**Spot-weld inspection arm**

**Who needs it, and why**
- Builders of car-body lines still have spot welds checked by hand with an ultrasonic probe.
- They want a floor-standing six-axis industrial arm that carries the probe from weld to weld and fits into their own cells.
- We expect 100 a year with the probe. The bare arm also sells in thousands for other tools.

**Targets**
- Reach: 2.60 m from the turning axis to the wrist centre.
- Payload: 175 kg at the tool flange, probe tool included.
- Mass: at most 1,400 kg with tool and lines.
- Range: at least 300° about the base. The wrist bends 100° and turns the tool 180° either way, both together, with the probe connected.
- Speed: at least 90°/s on the three main axes and 130°/s on the three wrist axes.
- Probing: within 1 mm of the taught point, at no more than 10 N, on panels whose height varies by up to 8 mm in all.
- After a power cut the arm still knows its joint angles.
- One person at the arm can release the brake of any single joint.

**What it must fit**
- Floor: M24 anchors on an 800 mm circle, at 40° and 55° from the left-right line in each quarter.
- Tool flange: ISO 9409-1-160-11-M12.
- Supply: a separate cabinet with the motor drives (400 V three-phase) and 24 V; air at 6 bar.
- Probe: a bought spot-weld probe, 16 mm across.

**Where it works**
- Three shifts a day among weld spatter, dust and oil mist.
- Motors, gears and electronics sealed to IP67.

**Who makes it**
- A robot builder with a foundry and a machine shop.
- No steel moulds or press tools for parts that only this version has.

---

**1. What the load asks of each axis**

The reach is 320 mm from the turning axis to the shoulder, 1,125 mm of lower arm, and √(200² + 1,142²) = 1,159 mm from elbow to wrist: 2,604 mm in a straight line, and 2,600 mm level, because axis 2 stops 5° short of level. The tool flange lies another 350 mm out.

With everything stretched level, the payload, centred at the flange face, pulls on axis 2 with 175 × 9.81 × 2.63 m = 4.5 kN·m. The links add about 6.9 kN·m, on estimated masses. The other axes need less:

| Axis | Static need | Drive holds | Drive peak |
|---|---|---|---|
| 3 | about 4.3 kN·m | 4.9 | 12.3 |
| 4 and 5 | about 0.7 kN·m | 1.0 | 1.75 |
| 6 | none with a centred load | 0.41 | 1.03 |

Axis 1 lifts nothing, but it must swing about 3,100 kg·m² (estimate). Its peak of 7.8 kN·m gives 2.5 rad/s², so it reaches 110°/s in under 0.8 s.

**2. Taking the weight off the shoulder**

Motor 2 holds 28 N·m × 267 × 0.85 = 6.4 kN·m without end, far below 11.4. There are three ways out:

- A larger drive would need a reducer rated above 11.4 kN·m. The chosen one is rated at 7.0.
- A counterweight 0.6 m behind the shoulder would weigh 6,100 / (9.81 × 0.6) = 1,040 kg, which breaks the mass limit.
- A spring balancer does it with three nested springs, and is chosen.

The balancer swings in the frame and pulls on the lower arm at a radius of 245 mm. Its dead centre is at +10°, the middle of the range, so the springs travel 222 mm to either end. Together they have a rate of 47 N/mm and pull 14.5 to 25 kN. At the end of the range that gives 25.1 kN × 0.244 m = 6.1 kN·m. The highest shear stress, 8FD/πd³, is about 690 MPa, in the middle spring of 51CrV4. The wire's curvature raises it to about 780 MPa on the inside of the coil, which counts for fatigue.

The worst place is not the stretched arm but about 50° forward. There the load is about 9.7 kN·m and the balancer gives 3.7, which leaves 6.0 kN·m to the motor. Springs 35 mm shorter when free would pull 1.7 kN less and leave it 6.3 kN·m, almost all that it can hold.

**3. Wrist motors at the wrist, and a hollow forearm**

Motors 5 and 6 could sit behind the elbow and drive through nested shafts. That would lighten the wrist but fill the forearm, where the harness and the probe's lines have to run. So motor 5 lies in the wrist fork and motor 6 in the tilt housing, and the forearm is a hollow shaft turned by motor 4.

Every kilogram at the wrist costs 9.81 × 2.28 = 22 N·m at the shoulder, so the fork and its covers are of A356. The tilt housing stays in ductile iron for its short, highly loaded threads.

The forearm runs in two taper roller bearings 367 mm apart. A crossed roller bearing locates axis 5, and a floating ball bearing 207 mm away lets the aluminium fork grow. With axis 5 upright, the load's moment puts about 680 N·m / 0.207 m = 3.3 kN on each. The crossed rollers also carry about 2.2 kN along the axis and, at the drive's peak, about 20 kN from the gear beside them: 1,750 N·m / 0.1075 m = 16 kN, raised by the teeth's pressure angle and the gear's overhang. Their static rating is 48.6 kN.

**4. Gears that place a probe**

Axes 1, 2, 3 and 6 use bought cycloidal reducers with their own main bearings. Axes 4 and 5 use spur stages, which leave room for a hollow shaft and a narrow cheek. Their ratios are 91:1 and 95:1.

Of these two, play matters more at axis 5, because the probe tip lies 1,144 mm from it. With mesh plays of 0.03, 0.04 and 0.06 mm from the last stage to the first, the tip can move 0.5 mm. This is why the flanks are ground after hardening, and each pinion is finished last, to the measured centres of its housing. The controller limits both axes to 1,750 N·m to protect the flanks.

**5. Lines that survive the wrist**

A hose fixed to the tool would be bent by axis 5 and twisted through 440° by axis 6. Here the 64 mm hose ends in a guide on the tilt housing, so only axis 5 bends it. The probe's cable and air line go on in an 880 mm loop that winds onto a drum. A turn of 220° at a radius of 72 mm takes up 0.28 m.

At axis 1 the harness twists over 0.63 m, or 270° a metre. The large motors therefore have single cores.

**6. Landing the probe**

A 10 mm air cylinder presses with 10 N at 10 / 78.5 mm² = 1.3 bar, and yields over 10 mm. The probe stands 91 mm beside it. The 0.9 N·m that this gives goes into a pin in a ball bush, not into the cylinder's rod. The probe arm is a hollow A356 casting with a narrow nose.

**7. Stops, brakes and memory**

Polyurethane buffers end axes 2, 3 and 5. Axis 1 ends on a steel pin. At peak torque it takes 7,840 / 0.29 = 27 kN, and if the lug bears on its very tip, the stress is 27 kN × 108 mm / 7,270 mm³ = 400 MPa. A crash at speed bends it, and it is then replaced. At 110°/s it must take ½ × 3,100 × 1.92² = 5.7 kJ. That need is missed so far: a crash test must show that the bent pin still stops the arm, or it must be thicker than the model has it. The test holds up the arm's release.

A recess in the frame holds a board that reads six resolvers, a battery that keeps the count of turns, and a brake board with six buttons.

**8. How the pieces are made**

- **Base, frame, lower arm, elbow housing, forearm shaft, tilt housing, balancer housing:** sand-cast ductile iron. The bare arm's volume carries the patterns. Machined faces have 3 mm of stock.
- **Wrist fork, gear covers, probe arm:** sand-cast A356.
- **Gears:** 16MnCr5, hobbed, case-hardened, ground.
- **Balancer rod, pins, link ear:** 42CrMo4, turned or milled.
- **Box, board cover, brackets:** sheet steel, laser-cut and folded where needed, so no press tool.
- **Hose clamps, guide, tool plates:** milled or turned 6061.
- **Button panel:** printed PA12, so no mould.
- **Bought:** motors with brake, resolver and shaft seal; reducers, bearings, seals, buffers, connectors, sign, battery pack for the brakes, probe, camera and pulser.

**9. Assembly and service**

1. Hang reducer 1 and the stop pin in the frame, lower it onto the base, and bolt it from below.
2. Fit the cable tube, motors 1 and 2, reducer 2 and the lower arm.
3. Build the balancer aside, hang it in its cradle and pin it to the arm.
4. Build elbow and forearm as one unit and the wrist as another; join them to the arm.
5. Fit drum, guide, connector box, boards and tool; lay the lines and close the covers.

For service, a screw in the balancer's cover takes the spring load off the link pin. Gearbox 1 drains through a hose to a cap on the base. Six screws free the board cover.

**10. Check against the brief**

- Reach 2.60 m: met, 2,600 mm with the lower arm at the end of its range.
- Payload 175 kg: to be tested. Near 50° axis 2 has a continuous margin of 6.35 − 6.0 = 0.35 kN·m, on estimated masses and with the load centred at the flange face. Real tools reach further out: a centre 150 mm out takes 0.26 kN·m of it, and brings axes 4 and 5 to about 0.96 of the 1.0 kN·m that they hold. With a centre still further out the load must be lighter. The links must be weighed to show that the springs are strong enough, and the springs' life worked out and tested. The moment rating of reducer 1's bearings must be confirmed for about 14 kN·m. All this holds up the 175 kg rating, and with it the arm's release.
- Mass: met, 1,210 kg (estimate) of the 1,400 allowed.
- Range: met at the joints, with 340° for 300° at the base, and ±120° for 100° and ±220° for 180° at the wrist. That the lines follow both wrist turns together isn't shown: the hose's bends at both ends of axis 5 must be worked out, and its life tested.
- Speed: to be tested with the full load. The gearing gives 110°/s on the main axes and at least 150°/s at the wrist. But lifting the load near 50° at 90°/s takes 6.0 kN·m × 1.57 rad/s / 0.85 = 11.1 kW from motor 2, nearly twice its rated 5.9 kW, so it can do so only briefly. The motor's heating over a working cycle must be worked out before release.
- Probe within 1 mm: to be tested. Axis 5 alone can use half of it, so the play of the other five must first be added up.
- Height error: met, with 10 mm of stroke for 8 mm.
- Force of 10 N: to be tested. Probe and holder weigh about 0.6 kg, so on level welds the pulser's valve is set to 4 / 78.5 mm² = 0.5 bar, to allow for 6 N of weight.
- Joint angles after a power cut: met by the battery; its life is to be tested.
- Single brake release: met, by six buttons on the cabinet's 24 V. In a power cut nobody could free a pinned person with these alone, so a 24 V battery pack of 2 Ah comes with the arm and hangs on its charger at the cell's gate. It takes the place of the cabinet's plug on signal socket 1, behind the base. It feeds the buttons alone, or the brakes could stay open when the motors lose power. A large motor's brake draws 0.9 A, so the pack can hold it open for 2 / 0.9 = 2.2 hours. A held button would drop the loaded arm, so a sign beside the six says to sling or prop it first.
- Floor, supply and probe: met. Four M24 studs are fitted, and the other four anchor places have their holes too. The holder's bore is reamed to the probe's 16 mm.
- Flange: missed in one size. Threads, pin hole and pilot follow the standard, but the rim is 184 mm across instead of 200 h8. The drum's front rim must be made larger.
- IP67: to be tested.
- Three shifts among spatter, dust and oil mist: not shown. The life of gears and bearings must be worked out, and hoses and seals tried in spatter.

design.py (build123d, millimetres) builds the pieces and their assembly, and ends with product, the parts list, where each made piece names the folder of its shop programs. Its other words: bodies: what moves as one, the first standing still; joins: how the copies of a body hold; joints: a tree, each at 0 in the pose drawn; stops: copies that meet at the end of a range; loops: pins that close a linkage; couples: gears, screws, belts and cables; springs: their two ends; order: each copy with the way it comes from, and how far; show: about six seconds of the product at work; stands: false if it is held, hung or bolted down; mounted: what a wall, door or bench holds; yearly: how many are made in a year; spec: the ratings, loads, sizes and flows of such a product; drives: what moves each axis; tools: tool points with their payload; harnesses: wires and cables with their ends, holds and runs, cut to length. Part 1 of 5:

FILE: design.py
"""Six-axis industrial arm, 2.60 m reach and 175 kg payload, with dress pack and ultrasonic spot-weld probe.

Each link is drawn with x to the robot's left, y to its rear and z up, the lower arm upright and the forearm level.
"""
import math
from bisect import bisect
from dataclasses import dataclass, replace
from functools import cache
from itertools import accumulate

from build123d import *


# ---------------------------------------------------------------- axes
SHOULDER_HIGH, SHOULDER_OUT, LOWER_ARM, ELBOW_UP, FOREARM = 780, 320, 1125, 200, 1142
WRIST, DRUM = 200, 150  # axis 5 to the face of reducer 6, and on to the tool flange
POSE = (4, -26, 44, 0, -23, 0)
RANGES = ((-170, 170), (-65, 85), (-180, 70), (-300, 300), (-120, 120), (-220, 220))
SPEEDS = (110, 110, 110, 190, 150, 210)

# ---------------------------------------------------------------- fits and standards
STOCK = 3  # on machined faces of castings
PLAY, LEAD = 0.06, 0.5  # clearance of pilots on the diameter; lead-in chamfer
SEAL_LEAD = (3, 6)  # DIN 3760: the cone that leads a shaft into a lip, on the radius and along it
PRESS, PIN_PRESS, RING_PRESS = 0.05, 0.08, 0.03  # interference of ground seats, of pins and bushes in bored holes, and of bearing rings against a shoulder
SNUG, SHRINK = 0.02, 0.07  # clearance of the ground pilots that centre a wheel or a trunnion; interference of the hub that carries axis 5
IN_IRON, IN_ALUMINIUM, END_FLOAT = 0.01, 0.025, 0.3  # the gear shafts' bearings: interference of an outer ring, and a shaft's play between two of them
PITCH = {3: 0.5, 4: 0.7, 5: 0.8, 6: 1, 8: 1.25, 10: 1.5, 12: 1.75, 16: 2, 20: 2.5}
CLEAR = {3: 3.4, 4: 4.5, 5: 5.5, 6: 6.6, 8: 9, 10: 11, 12: 13.5, 16: 17.5, 20: 22}  # ISO 273, medium
HEAD = {3: (5.5, 2.5), 4: (7, 3), 5: (8.5, 4), 6: (10, 5), 8: (13, 6), 10: (16, 8), 12: (18, 10), 16: (24, 14), 20: (30, 17)}  # ISO 4762: head, key
POINT = 0.5 / math.tan(math.radians(59))  # a drill's point, in diameters
SHEET, PLATE, HEAVY_PLATE = 3, 6, 8
BEND = {SHEET: 3, PLATE: 6, HEAVY_PLATE: 12}  # inner radii
CLINCH = {4: (5.4, 7.9, 2), 5: (6.4, 8.7, 2), 6: (8.7, 11, 4)}  # self-clinching nuts: hole, body, height
RUBBER, GASKET = 1.2, 1  # flat gaskets, free and squeezed
SHIM, SHIM_GAP, PRELOAD = 2, 1, 0.04  # the laminated shim of axis 4 is peeled to its measured gap and the preload of the taper bearings
DOWELS = {6: 20, 12: 24}  # ISO 2338: diameter and length

WAYS = {s + a: Vector(*(float(s + "1") * (a == b) for b in "XYZ")) for a in "XYZ" for s in "+-"}
PLANES = {"X": Plane.YZ, "Y": Plane.ZX, "Z": Plane.XY}  # outlines across an axis are given in (y, z), (z, x) and (x, y)

STUD_IN_FLOOR = 3  # the anchor studs are cut off just inside the floor
FLOOR = Pos(0, 0, STUD_IN_FLOOR)
FRAME = FLOOR * Rot(0, 0, POSE[0])
LOWER = FRAME * Pos(0, -SHOULDER_OUT, SHOULDER_HIGH) * Rot(POSE[1], 0, 0)
ELBOW = LOWER * Pos(0, 0, LOWER_ARM) * Rot(POSE[2], 0, 0)
TUBE = ELBOW * Pos(0, 0, ELBOW_UP) * Rot(0, -POSE[3], 0)
FORK = TUBE * Pos(0, -FOREARM, 0)
TILT = FORK * Rot(POSE[4], 0, 0)
TOOL = TILT * Rot(0, -POSE[5], 0)


# ---------------------------------------------------------------- places
def polar(r, angle, u=0, v=0):
    return u + r * math.cos(math.radians(angle)), v + r * math.sin(math.radians(angle))


def spot(way, level, u=0, v=0):
    """The point at that level along the axis of way, and at (u, v) across it."""
    return PLANES[way[-1]].from_local_coords((u, v, level))


def circle_of(d, count, start=0, centre=(0, 0), step=None):
    return [polar(d / 2, start + k * (step or 360 / count), *centre) for k in range(count)]


def square_of(side, centre=(0, 0)):
    return [(centre[0] + a * side / 2, centre[1] + b * side / 2) for a, b in ((1, 1), (-1, 1), (-1, -1), (1, -1))]


def shifted(points, by):
    return [(u + by[0], v + by[1], *rest) for u, v, *rest in points]


def facing(way, level, centre=(0, 0), turn=0):
    """Where a round piece stands with its z along way; turn is the bearing of its x in the outline's plane."""
    return Plane(spot(way, level, *centre), spot(way, 0, *polar(1, turn)), WAYS[way]).location


def point(place, *p):
    return [round(v, 3) for v in (place * Pos(*p)).position]


def arrow(place, way):
    return [round(v, 6) for v in ((place * Pos(WAYS[way] if isinstance(way, str) else way)).position - place.position).normalized()]


# ---------------------------------------------------------------- outlines and bodies
def belt(circles, grow=0):
    """A closed outline of arcs and tangents, anticlockwise round circles (u, v, radius); a negative radius is a hollow corner."""
    rounds = [(Vector(u, v), r + grow) for u, v, r in circles]
    normals = [math.atan2((b - a).Y, (b - a).X) - math.acos((p - q) / (b - a).length) for (a, p), (b, q) in zip(rounds, rounds[1:] + rounds[:1])]
    on = lambda k, t: rounds[k][0] + Vector(math.cos(t), math.sin(t)) * rounds[k][1]
    edges = []
    for k, (_, r) in enumerate(rounds):
        sweep = (normals[k] - normals[k - 1]) % math.tau - math.tau * (r < 0)
        edges.append(Edge.make_three_point_arc(on(k, normals[k - 1]), on(k, normals[k - 1] + sweep / 2), on(k, normals[k])))
        edges.append(Edge.make_line(on(k, normals[k]), on((k + 1) % len(rounds), normals[k])))
    return Wire(edges)


def corners(*points):
    """The circles of a polygon with rounded corners (u, v, radius), anticlockwise."""
    out = []
    for before, (u, v, r), after in zip(points[-1:] + points[:-1], points, points[1:] + points[:1]):
        a, b = ((Vector(*p[:2]) - Vector(u, v)).normalized() for p in (before, after))
        centre = Vector(u, v) + (a + b) * (r / abs(a.cross(b).Z))
        out.append((centre.X, centre.Y, -r if a.cross(b).Z > 0 else r))
    return out


def oblong(u0, u1, v0, v1, r):
    return corners((u0, v0, r), (u1, v0, r), (u1, v1, r), (u0, v1, r))


def motor_pad(centre, half, r):
    return oblong(centre[0] - half, centre[0] + half, centre[1] - half, centre[1] + half, r)


def sketch(axis, level, circles, grow=0):
    return PLANES[axis].offset(level) * Face(belt(circles, grow))


def slab(axis, *sections, edge=(0, 0), ruled=True):
    """A loft along an axis through (level, circles, grow); edge rounds its first and its last face."""
    with BuildPart() as p:
        loft([sketch(axis, *s) for s in sections], ruled=ruled)
        for r, (level, *_) in zip(edge, (sections[0], sections[-1])):
            if r:
                fillet(p.faces().filter_by(PLANES[axis]).sort_by(lambda f: abs(f.center().dot(WAYS["+" + axis]) - level))[0].edges(), r)
    return p.part


def prism(axis, start, end, circles, grow=0):
    return Solid.extrude(sketch(axis, start, circles, grow), WAYS["+" + axis] * (end - start))


def spun(profile, axis="Z", centre=(0, 0)):
    """A body of revolution from corners (radius, level) or (radius, level, fillet)."""
    with BuildPart() as p:
        with BuildSketch(Plane.XZ) as half:
            with BuildLine():
                Polyline([c[:2] for c in profile], close=True)
            make_face()
            for r, z, round_ in (c for c in profile if len(c) == 3):
                fillet(half.vertices().sort_by_distance((r, z, 0))[0], round_)
        revolve(axis=Axis.Z)
    return facing("+" + axis, 0, centre) * p.part


def ring(bore, outside, start, end):
    return spun([(bore / 2, start), (outside / 2, start), (outside / 2, end), (bore / 2, end)])


def boss(axis, start, end, centre, r0, r1, edge=0):
    """A round boss or cored hole that tapers from r0 to r1."""
    return spun([(0, start), (r0, start), (r1, end, edge) if edge else (r1, end), (0, end)], axis, centre)


def stepped(steps, side=1, track=None, cone=SEAL_LEAD):
    """Corners of a turned outline from (diameter, length) steps, with a lead-in on every outside edge; side -1 is a bore, and a seal runs on the diameter track."""
    ends, out = [0, *accumulate(length for _, length in steps)], []
    for k, (d, _) in enumerate(steps):
        deep, long = cone if d == track else (LEAD, LEAD)
        for z, other, inward in ((ends[k], k - 1, 1), (ends[k + 1], k + 1, -1)):
            proud = d and (not 0 <= other < len(steps) or side * (d - steps[other][0]) > 2 * deep)
            out += [(d / 2 - side * deep, z), (d / 2, z + inward * long)][::inward] if proud else [(d / 2, z)]
    return out


@dataclass
class Turned:
    """A turned blank along z from 0: steps (diameter, length) outside and in the bore."""
    outer: list
    inner: list = None
    track: float = None  # the diameter on which a seal runs
    cone: tuple = SEAL_LEAD

    @property
    def length(self):
        return sum(length for _, length in self.outer)

    @property
    def outline(self):
        return stepped(self.outer, track=self.track, cone=self.cone)

    def solid(self):
        return spun(self.outline + stepped(self.inner or [(0, self.length)], -1)[::-1])


def section(x, y0, y1, z0, z1, n, mid, slope):
    """The outline across X at x: y0 to y1 wide at height mid, z0 to z1 high; n is 2 for an ellipse, 6 for nearly a square."""
    y, half, edges = (y0 + y1) / 2, (y1 - y0) / 2, []
    for high in (z1 - mid, z0 - mid):
        lean = min(slope * abs(high), 0.6 * half)
        turns = [k * math.pi / 400 for k in range(401)]
        rise = [abs(math.sin(t)) ** (2 / n) if 0 < k < 400 else 0 for k, t in enumerate(turns)]
        fine = [Vector(x, y + (half - lean * r) * math.copysign(abs(math.cos(t)) ** (2 / n), math.cos(t)), mid + high * r) for t, r in zip(turns, rise)]
        run = [0, *accumulate((b - a).length for a, b in zip(fine, fine[1:]))]
        spots = [(bisect(run, s := run[-1] * k / 12) - 1, s) for k in range(1, 12)]
        points = [fine[0], *(fine[i] + (fine[i + 1] - fine[i]) * ((s - run[i]) / (run[i + 1] - run[i])) for i, s in spots), fine[-1]]
        ways = [Vector(0, -lean, way * high).normalized() * (run[-1] / 12) for way in (1, -1)]
        edges.append(Edge.make_spline(points, ways, parameters=list(range(13)), scale=False))
    return Wire(edges)


def closed(row, depth, how):
    """Rows that close an end over depth, as a "dome" or as a "barrel" about z."""
    x, y0, y1, z0, z1, n, mid = row
    y, out = (y0 + y1) / 2, []
    for f in (0.12, 0.2, 0.3, 0.4, 0.5, 0.6, 0.7, 0.8, 0.87, 0.93, 0.97, 0.99, 1):
        g = f if how == "dome" else 1 - (1 - f) ** 4 * 1.3
        out.append((x + depth * (1 - math.sqrt(1 - f * f)), y + (y0 - y) * f, y + (y1 - y) * f, mid + (z0 - mid) * g, mid + (z1 - mid) * g, n, mid))
    return out


def even(rows, count):
    """Rows at even steps, on curves that pass through the given ones and never overshoot them."""
    steps = [math.hypot(b[0] - a[0], max(abs(v - u) for u, v in zip(a[1:5], b[1:5]))) for a, b in zip(rows, rows[1:])]
    rates = [[(v - u) / h for u, v in zip(a, b)] for a, b, h in zip(rows, rows[1:], steps)]
    slopes = [rates[0], *([2 * p * q / (p + q) if p * q > 0 else 0 for p, q in zip(a, b)] for a, b in zip(rates, rates[1:])), rates[-1]]
    out = []
    for i in range(count):
        s, k = i * sum(steps) / (count - 1), 0
        while k < len(steps) - 1 and s > steps[k]:
            s, k = s - steps[k], k + 1
        t, h = s / steps[k], steps[k]
        out.append([(1 + 2 * t) * (1 - t) ** 2 * a + t * (1 - t) ** 2 * h * p + t * t * (3 - 2 * t) * b + t * t * (t - 1) * h * q for a, b, p, q in zip(rows[k], rows[k + 1], slopes[k], slopes[k + 1])])
    return out


def sculpted(rows, at, start=None, end=None, count=20, draft=2):
    """A smooth body along the x of at, through rows (x, y0, y1, z0, z1, n, mid); start and end (depth, kind) round it off."""
    rows = (closed(rows[0], *start) if start else rows[:1]) + rows[1:-1] + (closed(rows[-1], -end[0], end[1])[::-1] if end else rows[-1:])
    rows = even(rows, count)
    near = [(rows[max(k - 1, 0)], rows[min(k + 1, count - 1)]) for k in range(count)]
    steep = [min(math.hypot(1, max(abs(b[1] - a[1]), abs(b[2] - a[2])) / (b[0] - a[0])), 4) for a, b in near]
    return Solid.make_loft([at * section(*r, math.tan(math.radians(draft)) * s) for r, s in zip(rows, steep)])


# ---------------------------------------------------------------- machined features
@dataclass
class Seat:
    """A round face or bore: all within d is cut away, from level up to top; a fitting bore has a lead-in at mouth."""
    name: str
    way: str
    level: float
    top: float
    d: float
    centre: tuple = (0, 0)
    mouth: float = None

    def solid(self):
        r, high = self.d / 2, abs(self.top - self.level)
        wall = [(r, high)]
        if self.mouth is not None:
            deep = abs(self.mouth - self.level)
            wall = [(r, deep - LEAD), (r + LEAD, deep)] + [(r, deep + LEAD), (r, high)] * (high > deep + LEAD)
        return facing(self.way, self.level, self.centre) * spun([(0, 0), (r, 0), *wall, (0, wall[-1][1])])


@dataclass
class Spigot:
    """A face of diameter d that leaves a spigot standing in its middle."""
    name: str
    way: str
    level: float
    top: float
    d: float
    spigot: float

    def solid(self):
        return facing(self.way, self.level) * ring(self.spigot, self.d, 0, abs(self.top - self.level))


class Groove(Spigot):
    """A ring groove in a face, between the diameters spigot and d."""


@dataclass
class Pocket:
    """A face or pocket of any outline, cut from level up to top."""
    name: str
    way: str
    level: float
    top: float
    outline: list
    grow: float = 0

    def solid(self):
        return prism(self.way[1], self.level, self.top, self.outline, self.grow)


@dataclass
class Holes:
    """Holes whose mouths look along way. thread: the tapped length; kind: drill, ream or flat (a counterbore)."""
    name: str
    way: str
    level: float
    points: list
    d: float
    depth: float
    thread: float = 0
    kind: str = "drill"
    fine: float = 0
    run_out: float = 2  # what a reamer leaves of the depth

    @property
    def pitch(self):
        return self.fine or PITCH[self.d]

    @property
    def core(self):
        return round(self.d - self.pitch + 0.01, 1) if self.thread else self.d - 0.2 * (self.kind == "ream")

    def solid(self):
        r, full = self.core / 2, self.thread or (self.depth - self.run_out) * (self.kind == "ream")
        mouth = [(self.d / 2, 0), (self.d / 2, -full), *[(r, -full)] * (full < self.depth)] if full else [(r, 0)]
        hole = spun([(0, 0), *mouth, (r, -self.depth), (0, -self.depth - POINT * self.core * (self.kind != "flat"))])
        return [facing(self.way, self.level, p) * hole for p in self.points]


def tapped(name, way, level, points, size, engaged, fine=0):
    pitch = fine or PITCH[size]
    return Holes(name, way, level, points, size, math.ceil(engaged + 5 * pitch), math.ceil(engaged + 2 * pitch), fine=fine)


def oil_port(way, level, centre, wall):
    """Spot face and M20 x 1.5 thread for a DIN 908 plug."""
    return [Seat("oil plug face", way, level, level + float(way[0] + "6"), 30, centre), Holes("oil port", way, level, [centre], 20, wall + 6, wall + 3.5, fine=1.5)]


def dowel_holes(way, level, points, d=6, wall=0, run_out=2):
    """Reamed for half a dowel's length, or through a wall of that thickness."""
    return Holes("dowel holes", way, level, points, d, (wall or DOWELS[d] / 2 + 1) + 2, kind="ream", run_out=run_out)


def dowel_slot(way, level, centre, fixed, d=6, wall=0):
    """For a dowel that only keeps a piece from turning about the dowel or pilot at fixed."""
    toward = math.degrees(math.atan2(fixed[1] - centre[1], fixed[0] - centre[0]))
    return Pocket("dowel slot", way, level - float(way[0] + "1") * ((wall or DOWELS[d] / 2) + 1), level, [(*polar(s, toward, *centre), d / 2) for s in (1, -1)])


def zero_mark(way, level, centre):
    """One of two spots, drilled in the jig of the link's screw holes, that stand in line when an axis is at zero; the motor's turns are counted from there."""
    return Holes("zero mark", way, level, [centre], 4, 3)


def gauge_hole(way, level, centre, depth):
    """One of two holes that a 10 mm gauge pin passes when an axis is at zero."""
    return Holes("gauge hole", way, level, [centre], 10.2, depth)


def machine(cuts):
    """Takes the features off the part that is being built: the faces and seats, then the holes."""
    seats, holes = [cut.solid() for cut in cuts if not isinstance(cut, Holes)], [hole for cut in cuts if isinstance(cut, Holes) for hole in cut.solid()]
    for tools in filter(None, (seats, holes)):
        add(tools, mode=Mode.SUBTRACT)


def blend(body, r, past=-math.inf):
    """Adds a body to the casting that is being built, with a fillet round its root as far as that lies past this x."""
    add(body)
    fillet([edge for edge in edges(Select.NEW) if edge.center().X > past + 1], r)


def drill_aslant(place, cuts):
    add([place * hole for cut in cuts for hole in cut.solid()], mode=Mode.SUBTRACT)


@dataclass
class Bolts:
    """Socket cap screws whose heads bear at level and look along way; they pass through grip and hold in what lies under it."""
    size: int
    length: int
    way: str
    level: float
    points: list
    grip: float

    def clear(self, name, sunk=0):
        """Their clearance holes, counterbored from sunk above the heads' seat."""
        mouth = self.level + float(self.way[0] + "1") * sunk
        bores = [Holes(name + " counterbores", self.way, mouth, self.points, HEAD[self.size][0] + 2, sunk, kind="flat")]
        return [Holes(name, self.way, mouth, self.points, CLEAR[self.size], sunk + self.grip + 1)] + bores * bool(sunk)

    def tapped(self, name, wall=0):
        """Their threads: as deep as the screws need, or through a wall of that thickness."""
        return tapped(name, self.way, self.level - float(self.way[0] + "1") * self.grip, self.points, self.size, wall or self.length - self.grip)


# A buffer of axes 2 and 3 is a polyurethane block on a steel plate. It gives 28 before a lug reaches its screw, and about 15 under the drive's peak torque.
BUFFER_SIDE, BUFFER_THICK, BUFFER_PLATE, OVERRUN = 50, 40, 4, 2  # it is met this many degrees past the end of a range


@dataclass
class Stop:
    """A buffer at x and radius r about an axis through centre. A lug meets it on the bearing angle, turning up (side 1) or down (-1)."""
    link: Location
    centre: tuple
    x: float
    r: float
    angle: float
    side: int

    @property
    def place(self):
        return Pos(0, *self.centre) * Rot(self.angle, 0, 0)

    @property
    def screw(self):
        return Bolts(8, 20, "-Z" if self.side > 0 else "+Z", self.side * (BUFFER_THICK - BUFFER_PLATE), [(self.x, self.r)], BUFFER_PLATE)

    @property
    def seat(self):
        return self.link * self.place * facing(self.screw.way, self.side * BUFFER_THICK, (self.x, self.r))

    def outline(self, *points):
        """A section of its ledge, from corners (along the radius, behind the buffer's seat, fillet)."""
        return corners(*[(*polar(self.side * (BUFFER_THICK + back), self.angle + 90, *polar(r, self.angle, *self.centre)), round_) for r, back, round_ in points][::self.side])


def end_stops(link, centre, x, r, lug, axis):
    """The two stops of a lug that lies between two bearings when its axis is at zero."""
    return [Stop(link, centre, x, r, flank + end + side * OVERRUN, side) for flank, end, side in zip(lug, RANGES[axis - 1], (-1, 1))]


# ---------------------------------------------------------------- drives
@dataclass(frozen=True)
class Motor:
    """An AC servo motor: flange face on z = 0, shaft toward -z, sockets on its +x side."""
    side: float
    length: float
    flange: float
    pilot: float
    bolts: float  # side of the square of screws
    screw: tuple
    shaft: tuple  # diameter, length
    key: float  # width; without one the shaft is bored for a pinion's shank
    seal: float  # outside of the lip seal that keeps the gearbox's oil or grease from winding and brake
    sockets: float  # from the flange
    kilowatts: float
    torque: tuple  # without end at standstill, and peak, N m
    amps: float  # at the first of these
    rpm: float  # the top speed; the large motor's winding gives 380 V at 4,000 rpm, and above that its drive weakens the field
    kilograms: float

    def screws(self, way, level, centre):
        return Bolts(*self.screw, way, level + float(way[0] + "1") * self.flange, square_of(self.bolts, centre), self.flange)


@dataclass(frozen=True)
class Reducer:
    """A cycloidal reducer: output face on z = 0, input toward +z."""
    carrier: float
    body: float
    rim: float
    length: float
    flange: tuple  # from, to
    case_bolts: tuple  # size, length, circle, count
    carrier_bolts: tuple
    bore: float
    ratio: float
    rated: float
    kilograms: float

    def case_screws(self, way, output, centre=(0, 0), turn=0):
        size, length, d, count = self.case_bolts
        return Bolts(size, length, way, output - float(way[0] + "1") * self.flange[0], circle_of(d, count, 180 / count + turn, centre), self.flange[1] - self.flange[0])

    def carrier_screws(self, way, output, grip, centre=(0, 0)):
        size, length, d, count = self.carrier_bolts
        return Bolts(size, length, way, output + float(way[0] + "1") * grip, circle_of(d, count, 180 / count, centre), grip)


LARGE = Motor(165, 277, 16, 130, 134, (10, 30), (32, 60), 10, 52, 167, 5.9, (28, 72), 18, 5000, 27)
MEDIUM = Motor(125, 208, 10, 95, 102, (8, 20), (25, 12), 0, 40, 185, 2.4, (11.5, 28.7), 5.5, 3000, 11)
SMALL = Motor(100, 182, 10, 80, 81, (8, 20), (16, 35), 5, 30, 105, 1.3, (6.3, 16), 3, 3000, 6.5)
MOTOR_SEAL_FLOOR, MOTOR_SEAL_WIDE = 4, 7
REDUCER_1 = Reducer(290, 340, 440, 123, (20, 70), (12, 70, 400, 16), (16, 60, 250, 12), 120, 34.6, 3136, 80)
REDUCER_2 = Reducer(280, 330, 395, 140, (55, 85), (12, 45, 368, 24), (16, 60, 238, 16), 0, 267, 7000, 82)
REDUCER_3 = Reducer(232, 274, 325, 125, (50, 75), (12, 40, 300, 16), (12, 45, 196, 20), 0, 236, 4900, 50)
REDUCER_6 = Reducer(106, 128, 168, 72, (22, 42), (8, 35, 150, 12), (10, 30, 80, 8), 0, 81, 412, 6.5)
PILOT_DEEP = 5

# Spur stages (module, pinion's teeth, wheel's teeth, play of the mesh). All flanks are ground after hardening.
# The play is set at the grinder: each pinion is finished last, to the measured centres of its housing and the teeth of its wheel
STAGE_1, FIRST_STAGE, STAGE_4, MIDDLE_STAGE, STAGE_5 = (2.5, 24, 104, 0.16), (1, 17, 153, 0.06), (1.5, 19, 192, 0.03), (2, 37, 91, 0.04), (2.5, 20, 86, 0.03)
PRESSURE_ANGLE, WHEEL_4_WIDE, WHEEL_5_WIDE = 25, 42, 36
WRIST_PEAK = 1750  # N m; the controller keeps axes 4 and 5 under it, and so their flanks under 1,450 MPa
# Bearings and seals (bore, outside, width)
BEARING_4_FRONT, BEARING_4_REAR, SHAFT_BEARING, BEARING_EAR = (160, 220, 38), (130, 180, 32), (20, 47, 14), (35, 55, 25)
BEARING_5, BEARING_5_LOOSE = (100, 140, 16), (100, 125, 13)  # crossed rollers in the gear cheek locate axis 5 both ways; the ball bearing in the cable cheek floats
SEAL_4_FRONT, SEAL_4_REAR, SEAL_5, SEAL_100, WIPER = (190, 230, 15), (80, 100, 10), (110, 130, 8), (100, 120, 8), (40, 55, 7)


def apart(stage):
    return stage[0] * (stage[1] + stage[2]) / 2


def wheel_room(stage, way, level, top, centre, wheel=1):
    """Clears the cast skin from beside and round the wheel (1) or the pinion (0) of a stage."""
    return Seat("wheel room", way, level, top, stage[0] * (stage[1 + wheel] + 2) + 4, centre)


def shaft_seat(way, face, centre, tight, deeper=0):
    """The seat of a gear shaft's bearing; in a cover it is deeper by the shaft's end float."""
    out = float(way[0] + "1")
    floor = face - out * (SHAFT_BEARING[2] + deeper)
    return [Seat("shaft bearing seat", way, floor, face, SHAFT_BEARING[1] - tight, centre, face), Seat("relief", way, floor - out, floor, 38, centre)]


# ---------------------------------------------------------------- base
BASE_TOP, BASE_CEILING, BASE_FRONT, FOOT_HIGH, FINS, NECK = 190, 148, -372, 45, 24, 228
OUTPUT_1 = BASE_TOP - PILOT_DEEP
QUARTERS = ((1, 1), (-1, 1), (-1, -1), (1, -1))
FLOOR_HOLES = [[(a * x, b * y) for a, b in QUARTERS] for x, y in (polar(400, 55), polar(400, 40))]
FOOT = ((120, 274, 12), (176, 364, 22), (328, 364, 22), (362, 300, 22), (362, 215, 22), (275, 125, 12))
RAIL_X, RAIL_HIGH, BOX_FRONT = 75, 20, 380
CARRIER_1_BOLTS = REDUCER_1.carrier_screws("-Z", OUTPUT_1, OUTPUT_1 - BASE_CEILING)
BOX_BOLTS = Bolts(8, 16, "+Z", RAIL_HIGH + SHEET, [(a * RAIL_X, y) for a in (1, -1) for y in (410, 470)], SHEET)
REFERENCE_AT, REFERENCE_TURN, REFERENCE_PITCH = (-22, -336), 160, 40
REFERENCE_BOLTS = Bolts(12, 25, "+Z", BASE_TOP + HEAVY_PLATE, [polar(s, REFERENCE_TURN, *REFERENCE_AT) for s in (0, REFERENCE_PITCH)], HEAVY_PLATE)
EARTH_BOLT = Bolts(6, 12, "+Z", RAIL_HIGH + SHEET + 1, [(-RAIL_X, 440)], SHEET + 1)  # holds the earth lead's ring on bare metal
DUCT_HIGH, BOSS_CEILING = 108, 158
BASE_PLUG, DRAIN_1 = (52, -320), (0, -88)  # a hose leads from the drain of reducer 1 to the black cap
STOP_LUG_TOP, GAUGE_1 = 245, (0, 280)
STOP_RADIUS, NOTCH_TURN, NOTCH_FLOOR = 290, -168, 136  # with axis 1 at this angle the stop pin drops into a notch beside the lug, and comes out to the rear
SIDE_PAD_TURN, SIDE_PAD_TOP, SIDE_PAD_CEILING = 225, 197, 180
SIDE_PLUGS = [polar(254, SIDE_PAD_TURN - 8), polar(272, SIDE_PAD_TURN + 7)]  # they close two inspection holes
BONDING_THREAD = tapped("bonding thread", "+X", 300, [(-39, 150)], 12, 20)  # for the cell's earth strap
BASE_DRAINS = Holes("drain holes", "+Z", BASE_TOP + STOCK, circle_of(390, 8, 22.5), CLEAR[6], 25)
LEVELLING_HOLES = Holes("levelling holes", "+Z", FOOT_HIGH + STOCK, [(a * 306, b * y) for a, b in QUARTERS for y in (305, 342)], 16, 60, 54)


@cache
def base_skin():
    with BuildPart() as p:
        add(spun([(0, -STOCK), (339, -STOCK), (333, 122, 18), (294, 128, 10), (250, BASE_TOP + STOCK, 8), (0, BASE_TOP + STOCK)]))
        fin = slab("Z", (116, oblong(222, 318, -24, 24, 8)), (200, oblong(232, 268, -16, 16, 6)), edge=(0, 3))
        gusset = slab("Z", (30, oblong(290, 385, -13, 13, 10)), (120, oblong(294, 330, -9, 9, 7)), edge=(0, 3))
        feet = [Solid.extrude_taper(sketch("Z", -STOCK, corners(*[(a * x, b * y, r) for x, y, r in FOOT][::a * b])), (0, 0, FOOT_HIGH + 2 * STOCK), 3) for a, b in QUARTERS]
        front_boss = slab("Z", (-STOCK, oblong(-92, 92, BASE_FRONT, -220, 30)), (BASE_TOP + STOCK, oblong(-80, 80, -356, -232, 20)), edge=(0, 2.5))
        side_pad = Rot(0, 0, SIDE_PAD_TURN) * slab("Z", (114, oblong(214, 316, -68, 68, 20)), (SIDE_PAD_TOP + 4, oblong(230, 294, -58, 58, 16)), edge=(0, 3))
        duct = slab("Z", (-STOCK, oblong(-98, 98, 225, BOX_FRONT - 2, 14)), (140, oblong(-90, 90, 232, BOX_FRONT - 7, 12)), edge=(0, 8))  # for the cables
        stop_lug = slab("Z", (120, oblong(-30, 30, 238, 335, 10)), (STOP_LUG_TOP, oblong(-24, 24, 262, 320, 8)), edge=(0, 4))
        rail = oblong(-19, 19, 340, 492, 12)  # under the connector box
        add([*(foot.fillet(5, foot.edges().group_by(Axis.Z)[-1]) for foot in feet), front_boss, side_pad, duct, boss("X", 262, BONDING_THREAD.level, *BONDING_THREAD.points, 15, 13)])
        add([*(Rot(0, 0, (k + 0.5) * 360 / FINS - 90) * fin for k in range(FINS) if k % (FINS // 2) not in (0, FINS // 2 - 1)),
             *(Rot(0, 0, math.degrees(math.atan2(b * y, a * x))) * gusset for a, b in QUARTERS for x, y in (polar(1, 32), polar(1, 61.5))),
             *(Pos(x, 0, 0) * slab("Z", (-STOCK, rail), (RAIL_HIGH + STOCK, rail, -2)) for x in (RAIL_X, -RAIL_X)), stop_lug])
        notch = [(0, -STOP_RADIUS, 27), (0, -BOX_FRONT - 20, 27)]
        add(Rot(0, 0, NOTCH_TURN) * slab("Z", (NOTCH_FLOOR, notch), (BASE_TOP + 10, notch, 2.5)), mode=Mode.SUBTRACT)
    return p.part


@cache
def base_casting():
    with BuildPart() as p:
        add(base_skin())
        under_notch = Rot(0, 0, NOTCH_TURN) * boss("Z", BASE_TOP, NOTCH_FLOOR - 12, (0, -STOP_RADIUS), 42, 39, 8)
        add(spun([(0, -9), (328, -9), (322, 111, 14), (284, 116, 14), (241, 171, 14), (156, 170, 8), (148, BASE_CEILING - STOCK, 4), (60, BASE_CEILING - STOCK, 8), (57, 205), (0, 205)]) - under_notch, mode=Mode.SUBTRACT)
        add(slab("Z", (-9, oblong(-53, 53, 180, 420, 12)), (DUCT_HIGH, oblong(-48, 48, 186, 414, 12)), edge=(0, 8)), mode=Mode.SUBTRACT)
        add(slab("Z", (-9, oblong(-79, 79, -358, -255, 20)), (BOSS_CEILING, oblong(-70, 70, -345, -268, 14)), edge=(0, 6)), mode=Mode.SUBTRACT)
        add(Rot(0, 0, SIDE_PAD_TURN) * slab("Z", (100, oblong(226, 307, -58, 58, 14)), (SIDE_PAD_CEILING, oblong(238, 287, -49, 49, 10)), edge=(0, 3)), mode=Mode.SUBTRACT)
    return p.part


def base_cuts():
    return [
        Pocket("sole", "-Z", 0, -2 * STOCK, oblong(-380, 380, -390, 510, 20)),
        Seat("screw face", "-Z", BASE_CEILING, BASE_CEILING - 2 * STOCK, 304),
        Seat("top face", "+Z", BASE_TOP, BASE_TOP + 2 * STOCK, 2 * NECK),
        Seat("pilot of reducer 1", "+Z", OUTPUT_1, BASE_TOP, REDUCER_1.carrier, mouth=BASE_TOP),
        Pocket("front boss", "+Z", BASE_TOP, BASE_TOP + 2 * STOCK, corners((-84, -360, 12), (84, -360, 12), (84, -275, 12), (60, -226, 12), (-60, -226, 12), (-84, -275, 12))),
        Pocket("rails", "+Z", RAIL_HIGH, RAIL_HIGH + 2 * STOCK, oblong(-110, 110, BOX_FRONT - 1, 505, 12)),
        *(Seat("floor bolt face", "+Z", FOOT_HIGH, FOOT_HIGH + 2 * STOCK, 58, p) for holes in FLOOR_HOLES for p in holes),
        *(Holes("floor bolt holes", "+Z", FOOT_HIGH, holes, 30, FOOT_HIGH + 1) for holes in FLOOR_HOLES),
        LEVELLING_HOLES, BASE_DRAINS, *oil_port("+Z", BASE_TOP, BASE_PLUG, BASE_TOP - BOSS_CEILING)[1:], Holes("way for the drain hose", "+Z", OUTPUT_1, [DRAIN_1], 20, OUTPUT_1 - BASE_CEILING + 1),
        *CARRIER_1_BOLTS.clear("carrier screws"), BOX_BOLTS.tapped("box screws"), REFERENCE_BOLTS.tapped("bracket screws", BASE_TOP - BOSS_CEILING), EARTH_BOLT.tapped("earth screw"),
        BONDING_THREAD, gauge_hole("+Z", STOP_LUG_TOP, GAUGE_1, 16), *(cut for c in SIDE_PLUGS for cut in oil_port("+Z", SIDE_PAD_TOP, c, SIDE_PAD_TOP - SIDE_PAD_CEILING)),
    ]


def make_base():
    with BuildPart() as p:
        add(base_casting())
        machine(base_cuts())
    return p.part


# ---------------------------------------------------------------- frame
SHOULDER = (-SHOULDER_OUT, SHOULDER_HIGH)
DISC_UNDER, DISC_TOP, MOTOR_1_FACE, TUBE_FACE = OUTPUT_1 + REDUCER_1.flange[1], 362, 380, 360
MOTOR_1_TURN = 68
MOTOR_1_AT = polar(apart(STAGE_1), MOTOR_1_TURN)
RING_FACE, OUTPUT_2, GEAR_ROOM_END, DISH_FLOOR, MOTOR_2_FACE = -70, -110, 34, 55, 63
# The stop pin bears the drive's peak torque at 400 MPa. A run-away at speed bends it; a crash test must still show that this takes the 5.7 kJ. It is then renewed:
# it slides into its bore and hangs on one screw inside the column, through whose hole a drift drives it out
KEEL, KEEL_TOP, PIN_BORE, PIN_TOP = 322, 408, 42, 394
STOP_PIN_AT, STOP_PIN = (0, -STOP_RADIUS), Turned([(45, 107), (PIN_BORE - PLAY, PIN_TOP - KEEL + 1)])
STOP_PIN_BOLT = Bolts(12, 40, "+Z", KEEL_TOP, [STOP_PIN_AT], KEEL_TOP - PIN_TOP)
LUG_HALF = 32  # degrees, of the lug on the lower arm
SHOULDER_STOPS = end_stops(FRAME, SHOULDER, -105, 227, (90 - LUG_HALF, 90 + LUG_HALF), 2)
NECK_PAD_FACE, NECK_PAD_HIGH = -102, 742  # for the clip over axis 1
# The balancer's trunnions, half the width between the ears that hold them, and the radius of its pin on the lower arm
BALANCER_X, TRUNNION, CRADLE, EAR_THICK, CRANK = -195, (370, 550), 180, 34, 245
RECESS = [(-262, 558, 28), (-288, 462, 28), (-35, 396, 28), (-45, 548, 28)]
RECESS_FLOOR, RECESS_FACE, RECESS_OUTLET = 95, 212, (-127, 492)
CASE_1_BOLTS = REDUCER_1.case_screws("-Z", OUTPUT_1)
CASE_2_TURN = 7.5  # the lifting thread on the ring lies between two of these screws
CASE_2_BOLTS = REDUCER_2.case_screws("-X", OUTPUT_2, SHOULDER, CASE_2_TURN)
MOTOR_1_BOLTS = LARGE.screws("+Z", MOTOR_1_FACE, MOTOR_1_AT)
MOTOR_2_BOLTS = LARGE.screws("+X", MOTOR_2_FACE, SHOULDER)
CABLE_TUBE_BOLTS = Bolts(6, 20, "+Z", TUBE_FACE + 14, circle_of(114, 3, 75), 14)
RECESS_BOLTS = Bolts(6, 12, "+X", RECESS_FACE + GASKET + SHEET, [(-274, 573), (-303, 450), (-166, 410), (-22, 382), (-31, 561), (-154, 572)], GASKET + SHEET)
TRUNNION_GAP, EAR_BORE, TRUNNION_CIRCLE = 5, 50, 68  # the pins' shoulders keep the balancer off the cast ears
TRUNNION_PIN = Turned([(84, 10), (EAR_BORE - PLAY, EAR_THICK + TRUNNION_GAP), (40 - PLAY, 24)])
TRUNNION_BOLTS = [Bolts(8, 20, way, BALANCER_X + s * (CRADLE + EAR_THICK + 10), circle_of(TRUNNION_CIRCLE, 4, 45, TRUNNION), 10) for way, s in (("+X", 1), ("-X", -1))]
TRAY_DRAINS = Holes("drain holes", "+Z", 294, [(x, y) for x in (-320, -240, -150, -70) for y in (290, 350, 410)], CLEAR[6], 20)
EAR_HOLES = [Holes("tooling holes", way, BALANCER_X + s * (CRADLE + EAR_THICK), [(y, z) for y in (340, 400) for z in (390, 460)], CLEAR[6], EAR_THICK) for way, s in (("+X", 1), ("-X", -1))]
FRAME_PLUGS, FILLER_1 = [polar(142, a, *SHOULDER) for a in (105, 165, 255)], (115, 32)  # filler, level and drain of gearbox 2; filler of gearbox 1
OIL_HOLES_2 = Holes("oil holes", "+X", MOTOR_2_FACE + STOCK, circle_of(106, 4, 45, SHOULDER), CLEAR[6], 36)
GAUGE_2 = polar(222, 116)  # from the shoulder
RING_PAD_TOP, RING_EYE, EAR_EYE = 1005, (4, -345), (TRUNNION[0], 425)  # the robot is lifted by three M20 swivel eyes: on the ring, and in the cradle's ears
VENT_AT, VENT_TOP = (135, -262), 604
# The column at each x: the ring's radius, and the centres of its knee and its toe
COLUMN = [(RING_FACE, 208, (-285, 694), (-205, 348)), (-30, 208, (-285, 694), (-226, 358)), (10, 206, (-281, 698), (-230, 362)), (45, 201, (-268, 704), (-212, 358)), (84, 190, (-244, 712), (-176, 350))]
KNEE_R, HEEL = 225, (-112, 345, 40)
BOARD_BOX = [(45, [(-385, 580, 40), (-205, 380, 50), (-35, 366, 32), (-50, 566, 40)]), (120, [(-312, 562, 38), (-246, 404, 44), (-35, 374, 31), (-48, 556, 36)]), (RECESS_FACE + STOCK, RECESS)]
BOX_BLEND_END = -160  # behind this y the box round the recess stands out past the column
# A buffer's ledge at each x: the radii of its root and its edge, and its depth. The front one stands on a corbel: y of its top, its nose and its root
LEDGE = [(-131, 201, 256, 32), (RING_FACE, 200, 262, 52), (-5, 192, 256, 62), (44, 166, 188, 62)]
CORBEL, CORBEL_TOP = [(RING_FACE, -512, (-494, 500), (-330, 412)), (-15, -508, (-490, 502), (-330, 416)), (28, -492, (-468, 516), (-324, 430)), (60, -430, (-392, 560), (-310, 470))], 615


@cache
def frame_column():
    with BuildPart() as p:
        add(slab("X", *((x, [(*SHOULDER, r), (*knee, KNEE_R), (*toe, HEEL[2]), HEEL]) for x, r, knee, toe in COLUMN), edge=(0, 16), ruled=False))
        blend(boss("Z", 280, 500, STOP_PIN_AT, 35, 46), 20)  # the keel
        box_rear, box_front = slab("X", *BOARD_BOX, ruled=False).solid().split(Plane.ZX.offset(BOX_BLEND_END), Keep.BOTH)
        add(box_front)
        fillet([edge for edge in p.edges(Select.NEW) if edge.center().Y < BOX_BLEND_END - 1], 20)
        add(box_rear)
        blend(slab("X", *((x, corners((top, CORBEL_TOP, 6), (*nose, 26), (*root, 12), (-340, CORBEL_TOP, 20))) for x, top, nose, root in CORBEL), ruled=False), 14, RING_FACE)
        rear, front = (slab("X", *((x, stop.outline((root, 0, 2), (out, 0, 5), (out, back, 8), (root, back + 6, 3))) for x, root, out, back in LEDGE), ruled=False) for stop in SHOULDER_STOPS)
        blend(front, 5, RING_FACE)
        add(rear)
        add(boss("Z", 270, KEEL - STOCK, STOP_PIN_AT, 56, 56), mode=Mode.SUBTRACT)
    return p.part


@cache
def frame_casting():
    cradle = [(-20, 60, 130), (-20, 410, 48), (-362, 410, 44), (-362, 310, 44), (-150, 70, 50)]
    with BuildPart() as p:
        add(frame_column())
        blend(slab("Z", (955, oblong(-28, 38, -398, -308, 16)), (RING_PAD_TOP, oblong(-24, 32, -380, -312, 14)), edge=(0, 6)), 10)
        add(spun([(0, DISC_UNDER - STOCK), (NECK - 7, DISC_UNDER - STOCK), (NECK - 7, 284, 8), (NECK + 2, 294, 8), (NECK + 2, 332, 60), (NECK - 6, DISC_TOP, 18), (0, DISC_TOP)]))
        add(slab("Z", (276, cradle, -10), (346, cradle), edge=(14, 5)))
        for s in (1, -1):  # the cradle's ears
            ear = [(*TRUNNION, 54), (325, 330, 26), (412, 330, 26)]
            add(slab("X", (BALANCER_X + s * (CRADLE + 2), ear), (BALANCER_X + s * (CRADLE + EAR_THICK), ear), edge=(6, 6)))
            add(boss("X", BALANCER_X + s * CRADLE, BALANCER_X + s * (CRADLE + EAR_THICK + STOCK), TRUNNION, 45, 45))
        pad = [(*c, 18) for c in square_of(LARGE.bolts, MOTOR_1_AT)]
        add(slab("Z", (296, pad, -6), (325, pad), (MOTOR_1_FACE + STOCK, pad)))
        neck_pad = oblong(NECK_PAD_HIGH - 23, NECK_PAD_HIGH + 23, RING_FACE + 3, -22, 4)
        add(slab("Y", (NECK_PAD_FACE - 18, neck_pad, 2), (NECK_PAD_FACE, neck_pad)))
        sight = [(*polar(190, 116, *SHOULDER), 26), (*shifted([GAUGE_2], SHOULDER)[0], 17)]
        add(slab("X", (RING_FACE, sight), (RING_FACE + 30, sight, -1), edge=(0, 4)))
        add(boss("Z", 580, VENT_TOP, VENT_AT, 25, 22))
        add(boss("X", 110, DISH_FLOOR + STOCK, SHOULDER, 176, 164, 6), mode=Mode.SUBTRACT)
        add(prism("X", DISH_FLOOR, MOTOR_2_FACE + STOCK, motor_pad(SHOULDER, 80, 24)))
        # Cored rooms
        flange = OUTPUT_2 + REDUCER_2.flange[1] - STOCK
        add(spun([(0, -80), (196.5, -80), (196.5, flange), (162, flange), (162, GEAR_ROOM_END), (40, GEAR_ROOM_END), (40, 70), (0, 70)], "X", SHOULDER), mode=Mode.SUBTRACT)
        add(spun([(0, 240), (167, 240), (167, 312), (150, 340, 8), (47, 340), (47, 400), (0, 400)]), mode=Mode.SUBTRACT)
        add(spun([(0, 306), (40, 306, 5), (42, 400), (0, 400)], "Z", MOTOR_1_AT), mode=Mode.SUBTRACT)
        add(boss("Z", TUBE_FACE + STOCK, 640, (0, 0), 69, 69) - prism("Z", 300, 390, pad), mode=Mode.SUBTRACT)
        add(slab("X", (RECESS_FACE + 9, RECESS, -17), (RECESS_FLOOR, RECESS, -19), edge=(0, 5)), mode=Mode.SUBTRACT)
        hollow = [(-250, 394, 20), (-122, 388, 20), (-139, 631, 20), (*SHOULDER, -208)]
        add(slab("X", (-80, [(-455, 586, 20), (-440, 532, 20), *hollow]), (56, [(-395, 557, 20), (-390, 541, 20), *hollow], -8), edge=(0, 8)), mode=Mode.SUBTRACT)
        in_corbel = [(-466, 584, 18), (-459, 523, 18), (-350, 466, 18), (-350, 520, 18)]
        add(slab("X", (-80, in_corbel), (0, in_corbel, -7), edge=(0, 8)), mode=Mode.SUBTRACT)
        under_ring = [(-140, 560, 20), (-141, 652, 14), (*SHOULDER, -193)]
        add(slab("X", (-2, [(-457, 616, 16), (-428, 545, 20), *under_ring]), (44, [(-430, 600, 14), (-400, 555, 20), *under_ring]), edge=(8, 8)), mode=Mode.SUBTRACT)
        trough, behind = [(-196, 340, 14), (-165, 400, 20), (-236, 400, 20)], [(-236, 398, 14), (-82, 380, 14), (-88, 440, 14), (-262, 520, 14)]
        add([slab("X", (-52, trough), (54, trough), edge=(8, 8)), slab("X", (28, behind), (80, behind), edge=(8, 8)), boss("X", 30, 115, (-322, 556), 34, 20, 10)], mode=Mode.SUBTRACT)
        add([boss("X", -80, 82, RECESS_OUTLET, 25, 23), boss("Y", -125, -72, (515, 10), 34, 36), boss("Y", 20, -40, (MOTOR_1_FACE + LARGE.sockets - 18, MOTOR_1_AT[0] - 6), 31, 30, 6)], mode=Mode.SUBTRACT)
        tray = corners((-358, 280, 20), (-206, 112, 20), (-30, 250, 20), (-30, 436, 20), (-358, 434, 20))
        add(slab("Z", (370, tray), (292, tray, -4), edge=(0, 8)), mode=Mode.SUBTRACT)
        add(boss("Y", 420, 470, (498, BALANCER_X), 188, 188), mode=Mode.SUBTRACT)  # the balancer's flange swings through here
        add(boss("Z", KEEL, KEEL_TOP, STOP_PIN_AT, 33, 38, 10))
        add(boss("Z", KEEL_TOP + 50, KEEL_TOP, STOP_PIN_AT, 20, 17), mode=Mode.SUBTRACT)
    return p.part


def frame_cuts():
    flange = OUTPUT_2 + REDUCER_2.flange[1]
    cuts = [
        Seat("face for reducer 1", "-Z", DISC_UNDER, DISC_UNDER - 2 * STOCK, 2 * NECK),
        Seat("pilot of reducer 1", "-Z", OUTPUT_1 + REDUCER_1.length + 2, DISC_UNDER, REDUCER_1.body, mouth=DISC_UNDER),
        Seat("keel", "-Z", KEEL, KEEL - 2 * STOCK, 78, STOP_PIN_AT),
        Seat("stop pin bore", "-Z", PIN_TOP, KEEL, PIN_BORE, STOP_PIN_AT, KEEL), Holes("stop pin screw", "-Z", PIN_TOP, [STOP_PIN_AT], CLEAR[STOP_PIN_BOLT.size], STOP_PIN_BOLT.grip + 1),
        Pocket("face for motor 1", "+Z", MOTOR_1_FACE, MOTOR_1_FACE + 2 * STOCK, [(*c, 20) for c in square_of(LARGE.bolts, MOTOR_1_AT)]),
        Seat("pilot of motor 1", "+Z", MOTOR_1_FACE - 8, MOTOR_1_FACE, LARGE.pilot, MOTOR_1_AT, MOTOR_1_FACE),
        Seat("face for the cable tube", "+Z", TUBE_FACE, MOTOR_1_FACE, 128),
        Seat("bore for the cable tube", "+Z", 338, TUBE_FACE, SEAL_100[0] + 0.1), *oil_port("+Z", DISC_TOP - 1, FILLER_1, 21),
        Seat("room for reducer 2", "-X", flange, RING_FACE - 1, REDUCER_2.rim + 4, SHOULDER),
        Seat("pilot of reducer 2", "-X", OUTPUT_2 + REDUCER_2.length + 2, flange, REDUCER_2.body, SHOULDER, flange),
        Seat("face for motor 2", "+X", MOTOR_2_FACE, MOTOR_2_FACE + 2 * STOCK, 220, SHOULDER),
        Seat("pilot of motor 2", "+X", MOTOR_2_FACE - 8, MOTOR_2_FACE, LARGE.pilot, SHOULDER, MOTOR_2_FACE),
        Pocket("face for the board cover", "+X", RECESS_FACE, RECESS_FACE + 2 * STOCK, RECESS, 8),
        Seat("grommet bore", "+X", 80, RECESS_FLOOR + 1, 36, RECESS_OUTLET),
        CASE_1_BOLTS.tapped("case screws 1"), CASE_2_BOLTS.tapped("case screws 2"), MOTOR_1_BOLTS.tapped("motor screws 1"), MOTOR_2_BOLTS.tapped("motor screws 2"), OIL_HOLES_2,
        CABLE_TUBE_BOLTS.tapped("tube screws"), RECESS_BOLTS.tapped("cover screws"), *(BRACKETS[key].screws.tapped("bracket screws") for key in ("frame", "neck")),
        tapped("board posts", "+X", RECESS_FLOOR, MEASURING_BOLTS.points, 3, 6), BATTERY_BOLTS.tapped("battery screws"), TRAY_DRAINS, *EAR_HOLES, *oil_port("+Z", VENT_TOP, VENT_AT, 36)[1:],
        tapped("lifting thread", "+Z", RING_PAD_TOP, [RING_EYE], 20, 30), gauge_hole("+Z", 346, GAUGE_1, 71), gauge_hole("-X", RING_FACE, *shifted([GAUGE_2], SHOULDER), 31),
    ]
    for c in FRAME_PLUGS:
        cuts += oil_port("+X", DISH_FLOOR, c, DISH_FLOOR - GEAR_ROOM_END)
    for bolts, s in zip(TRUNNION_BOLTS, (1, -1)):
        face = bolts.level - s * bolts.grip
        cuts += [Seat("ear", bolts.way, face, face + 2 * s * STOCK, 94, TRUNNION), Seat("trunnion bore", bolts.way, face - s * (EAR_THICK + 1), face, EAR_BORE, TRUNNION, face), bolts.tapped("pin screws"),
                 tapped("lifting thread", bolts.way, face, [EAR_EYE], 20, EAR_THICK)]
    return cuts


def make_frame():
    with BuildPart() as p:
        add(frame_casting())
        machine(frame_cuts())
        for stop in SHOULDER_STOPS:
            drill_aslant(stop.place, [stop.screw.tapped("buffer screw")])
    return p.part


# ---------------------------------------------------------------- lower arm
ARM_PLANE, ARM_MID = Plane((0, 0, 0), x_dir=(0, 0, 1), z_dir=(-1, 0, 0)), 240
ARM_ROWS = [(-196, -196, 196, 176, 256, 3), (100, -200, 192, 160, 306, 3.4), (230, -190, 180, 166, 334, 4), (400, -170, 164, 192, 346, 4), (620, -160, 158, 208, 346, 4),
            (860, -156, 156, 214, 334, 4), (1040, -164, 164, 214, 314, 4), (LOWER_ARM + 170, -170, 170, 214, 296, 4)]
ARM_ROOM = [(172, -175, 166, 177, 319, 4), (400, -160, 154, 202, 336, 4), (620, -150, 148, 218, 337, 4), (800, -146, 146, 223, 329, 4), (990, -149, 149, 224, 311, 4)]
HUB_2_FACE, HUB_3_FACE, OUTPUT_3 = -78, -205, -235
CARRIER_2_BOLTS = REDUCER_2.carrier_screws("-X", OUTPUT_2, 35)
CARRIER_3_BOLTS = REDUCER_3.carrier_screws("-X", OUTPUT_3, 30, (0, LOWER_ARM))
DEAD_CENTRE = sum(RANGES[1]) / 2  # the balancer gives no torque in the middle of the range of axis 2, so its springs travel alike to both ends
CRANK_AT = polar(CRANK, math.degrees(math.atan2(TRUNNION[1] - SHOULDER[1], TRUNNION[0] - SHOULDER[0])) - DEAD_CENTRE)
CRANK_FACE, CRANK_BACK = BALANCER_X - BEARING_EAR[2] / 2, -259
ARM_WINDOWS = [[(0, z - 45, 38), (0, z + 45, 38)] for z in (420, 740)]
ARM_CLIP_FACE, ARM_CLIP_HIGH, ARM_BOTTOM = -202, 580, -198
ARM_DRAINS = Holes("drain holes", "-X", -348, [(0, z) for window in ARM_WINDOWS for _, z, _ in window], CLEAR[6], 20)
ARM_BOSSES = {-176: [(126, 470), (-126, 470)], -188: [(126, 620), (-126, 620)], -164: [(-150, 205)]}  # by their faces; for a dress pack's clamps, and for lifting eyes
ELBOW_LUG, ELBOW_LUG_TIP = (129, 150), 234  # the bearings of its flanks, and its radius
ELBOW_STOPS = end_stops(LOWER, (0, LOWER_ARM), -178, 211, ELBOW_LUG, 3)
LUG_THREADS = tapped("limiter threads", "-Y", -2, [(214, -108), (214, -142)], 8, 14)  # for a block that narrows the range of axis 2

def arm_seam(edge):
    """The bead that runs along the parting, down the arm's front or rear edge."""
    path, half = edge.trim(0.02, 0.98), [(0, 4.5), (-5, 3), (-8, 0), (-5, -3)]
    return Solid.sweep(Plane(path @ 0, WAYS["+X"], path % 0) * Face(Wire.make_polygon(half + [(-u, -v) for u, v in half])), path)


@cache
def lower_arm_skin():
    ear = [(*CRANK_AT, 46), (110, -24, 84)]
    front, rear = 90 + LUG_HALF, 90 - LUG_HALF
    lug = corners((*polar(165, front), 8), (*polar(165, rear), 8), (*polar(252, rear), 8), (*polar(262, 79), 60), (*polar(262, 101), 60), (*polar(252, front), 8))
    with BuildPart() as p:
        add(sculpted([(*r, ARM_MID) for r in ARM_ROWS], ARM_PLANE, (196, "barrel"), (170, "barrel"), 40))
        add([arm_seam(edge) for edge in p.edges().sort_by(SortBy.LENGTH)[-2:]])
        add(boss("X", -ARM_MID, HUB_2_FACE, (0, 0), 188, 183, 5))
        add(boss("X", -ARM_MID, HUB_3_FACE, (0, LOWER_ARM), 163, 161, 4))
        add(slab("X", (-ARM_MID + 2, lug, 3), (HUB_2_FACE - 4, lug), edge=(0, 4)))  # meets the buffers
        add(slab("X", (-ARM_MID - 22, ear, -2), (-ARM_MID, ear), (-ARM_MID + 20, ear, -2)))  # for the balancer
        gate = oblong(-21.5, 21.5, ARM_BOTTOM, -180, 2)
        add(slab("X", (-ARM_MID - 10, gate, -0.4), (-ARM_MID, gate), (-ARM_MID + 10, gate, -0.4)))  # the pad where the gate is cut
        add(boss("X", -ARM_MID, CRANK_FACE + STOCK, CRANK_AT, 31, 29))
        pad = oblong(-30, 42, ARM_CLIP_HIGH - 23, ARM_CLIP_HIGH + 23, 10)
        add(slab("X", (ARM_CLIP_FACE - 16, pad, 2), (ARM_CLIP_FACE, pad)))  # for the harness clip
        add([boss("X", -ARM_MID, top, c, 17, 14, 3) for top, points in ARM_BOSSES.items() for c in points])
        for stop in ELBOW_STOPS:  # the ledges behind the buffers
            root, top = stop.outline((181, -STOCK - 3, 6), (241, -STOCK - 3, 6), (220, 78, 10), (172, 78, 10)), stop.outline((184, -STOCK, 4), (238, -STOCK, 4), (232, 22, 6), (182, 22, 6))
            add(slab("X", (-ARM_MID, root), (stop.x + BUFFER_SIDE / 2 + 1, top)))
    return p.part


@cache
def lower_arm_hollows():
    """The two hub recesses with the room between them, and the windows."""
    with BuildPart() as p:
        add(sculpted([(*r, 256) for r in ARM_ROOM], ARM_PLANE, (60, "dome"), (50, "dome"), 24))
        add(boss("X", -360, CARRIER_2_BOLTS.level - STOCK, (0, 0), 158, 148, 12))
        add(boss("X", -360, CARRIER_3_BOLTS.level - STOCK, (0, LOWER_ARM), 128, 122, 8))
        add([prism("Z", 110, 260, oblong(-284, -200, -55, 55, 30)), slab("X", (-215, oblong(-88, 88, 178, 226, 20)), (-102, oblong(-84, 84, 182, 224, 18)), edge=(0, 8))])
        add([slab("X", (-262, w), (-140, w, 3)) for w in ARM_WINDOWS])
        for x0, x1, corner in ((-276, -190, [(-156, 112, 12), (0, 0, -174), (152, 112, 12), (140, 240, 14), (-146, 240, 14)]),
                               (-290, -236, [(-122, 930, 14), (122, 930, 14), (128, 1037, 10), (0, LOWER_ARM, -143), (-128, 1037, 10)])):
            add(slab("X", (x0, corner), (x1, corner), edge=(8, 8)))
        for stop in ELBOW_STOPS:  # a web under each ledge leads its moment into both walls
            add(prism("X", HUB_3_FACE, -340, stop.outline((stop.r - 10, -4, 8), (stop.r + 10, -4, 8), (stop.r + 4, 78, 8), (stop.r - 16, 78, 8))), mode=Mode.SUBTRACT)
    return p.part


def lower_arm_sockets():
    """The cups in the two hubs that take the reducers' output ends."""
    return [boss("X", HUB_2_FACE + 2, OUTPUT_2 + PILOT_DEEP + STOCK, (0, 0), 173, 171), boss("X", HUB_3_FACE + 2, OUTPUT_3 + PILOT_DEEP + STOCK, (0, LOWER_ARM), 145, 143)]


@cache
def lower_arm_casting():
    with BuildPart() as p:
        add(lower_arm_skin())
        add([lower_arm_hollows(), *lower_arm_sockets()], mode=Mode.SUBTRACT)
    return p.part


def lower_arm_cuts():
    cuts = [Seat("ear", "+X", CRANK_FACE, CRANK_FACE + 2 * STOCK, 68, CRANK_AT), Seat("link pin bore", "+X", CRANK_BACK - 1, CRANK_FACE, BEARING_EAR[0], CRANK_AT, CRANK_FACE),
            Seat("link pin face", "-X", CRANK_BACK, CRANK_BACK - 2 * STOCK, 52, CRANK_AT), gauge_hole("+X", HUB_2_FACE - 4, GAUGE_2, 16), zero_mark("+Y", 162, (LOWER_ARM, HUB_3_FACE - 8)),
            *(tapped("boss threads", "+X", top, points, 12, 18) for top, points in ARM_BOSSES.items())]
    for stop in ELBOW_STOPS:
        cuts.append(Pocket("buffer seat", "+X", HUB_3_FACE, stop.x + BUFFER_SIDE / 2 + 2, stop.outline((168, -30, 11), (254, -30, 11), (254, 0, 11), (168, 0, 11))))
    for reducer, output, bolts, centre in ((REDUCER_2, OUTPUT_2, CARRIER_2_BOLTS, (0, 0)), (REDUCER_3, OUTPUT_3, CARRIER_3_BOLTS, (0, LOWER_ARM))):
        mouth = output + PILOT_DEEP
        cuts += [Seat("hub face", "+X", mouth, mouth + 2 * STOCK, reducer.body + 8, centre), Seat("carrier pilot", "+X", output, mouth, reducer.carrier, centre, mouth),
                 Seat("screw face", "-X", bolts.level, bolts.level - 2 * STOCK, reducer.carrier - 10, centre), *bolts.clear("carrier screws")]
    return cuts + [BRACKETS["hub"].screws.tapped("bracket screws"), CLIPS["arm"].screw.tapped("clip screw", 16), ARM_DRAINS]


def make_lower_arm():
    with BuildPart() as p:
        add(lower_arm_casting())
        machine(lower_arm_cuts())
        drill_aslant(Rot(LUG_HALF, 0, 0), [LUG_THREADS])
        for stop in ELBOW_STOPS:
            drill_aslant(stop.place, [stop.screw.tapped("buffer screw")])
    return p.part


# ---------------------------------------------------------------- elbow housing and its gear cover; outlines across Y are (z, x)
AXIS_4 = (ELBOW_UP, 0)
SHAFT_4_AT = polar(apart(STAGE_4), 90, *AXIS_4)
MOTOR_4_TURN = 112
MOTOR_4_AT = polar(apart(FIRST_STAGE), MOTOR_4_TURN, *SHAFT_4_AT)
BARREL_FACE, BARREL_END, MOTOR_3_FACE, NOSE, MOTOR_4_FACE, CASE_FLOOR, CASE_FACE, CASE_BACK = -200, -88, -77, -200, 208, 232, 262, 318
FRONT_SEAT, REAR_SEAT = -142, 190  # the shoulders of the tube shaft's bearings
GEAR_CASE = [(*AXIS_4, 170), (252, 266, 62), (128, 270, 58)]
CASE_3_BOLTS = REDUCER_3.case_screws("-X", OUTPUT_3)
MOTOR_3_BOLTS = LARGE.screws("+X", MOTOR_3_FACE, (0, 0))
MOTOR_4_BOLTS = MEDIUM.screws("-Y", MOTOR_4_FACE, MOTOR_4_AT)
RIM, RIM_SCREWS = 19, 9.5  # width of a cover's sealing face; its screws' distance from the edge
LUG_TOP, ELBOW_PLUG, ELBOW_PLUG_FACE = 284, (-58, 272), 110
SIDE_BOSS = Pos(0, -160, ELBOW_UP) * Rot(0, 52, 0) * Pos(0, 0, 132)  # its face, for the holder of the two lines
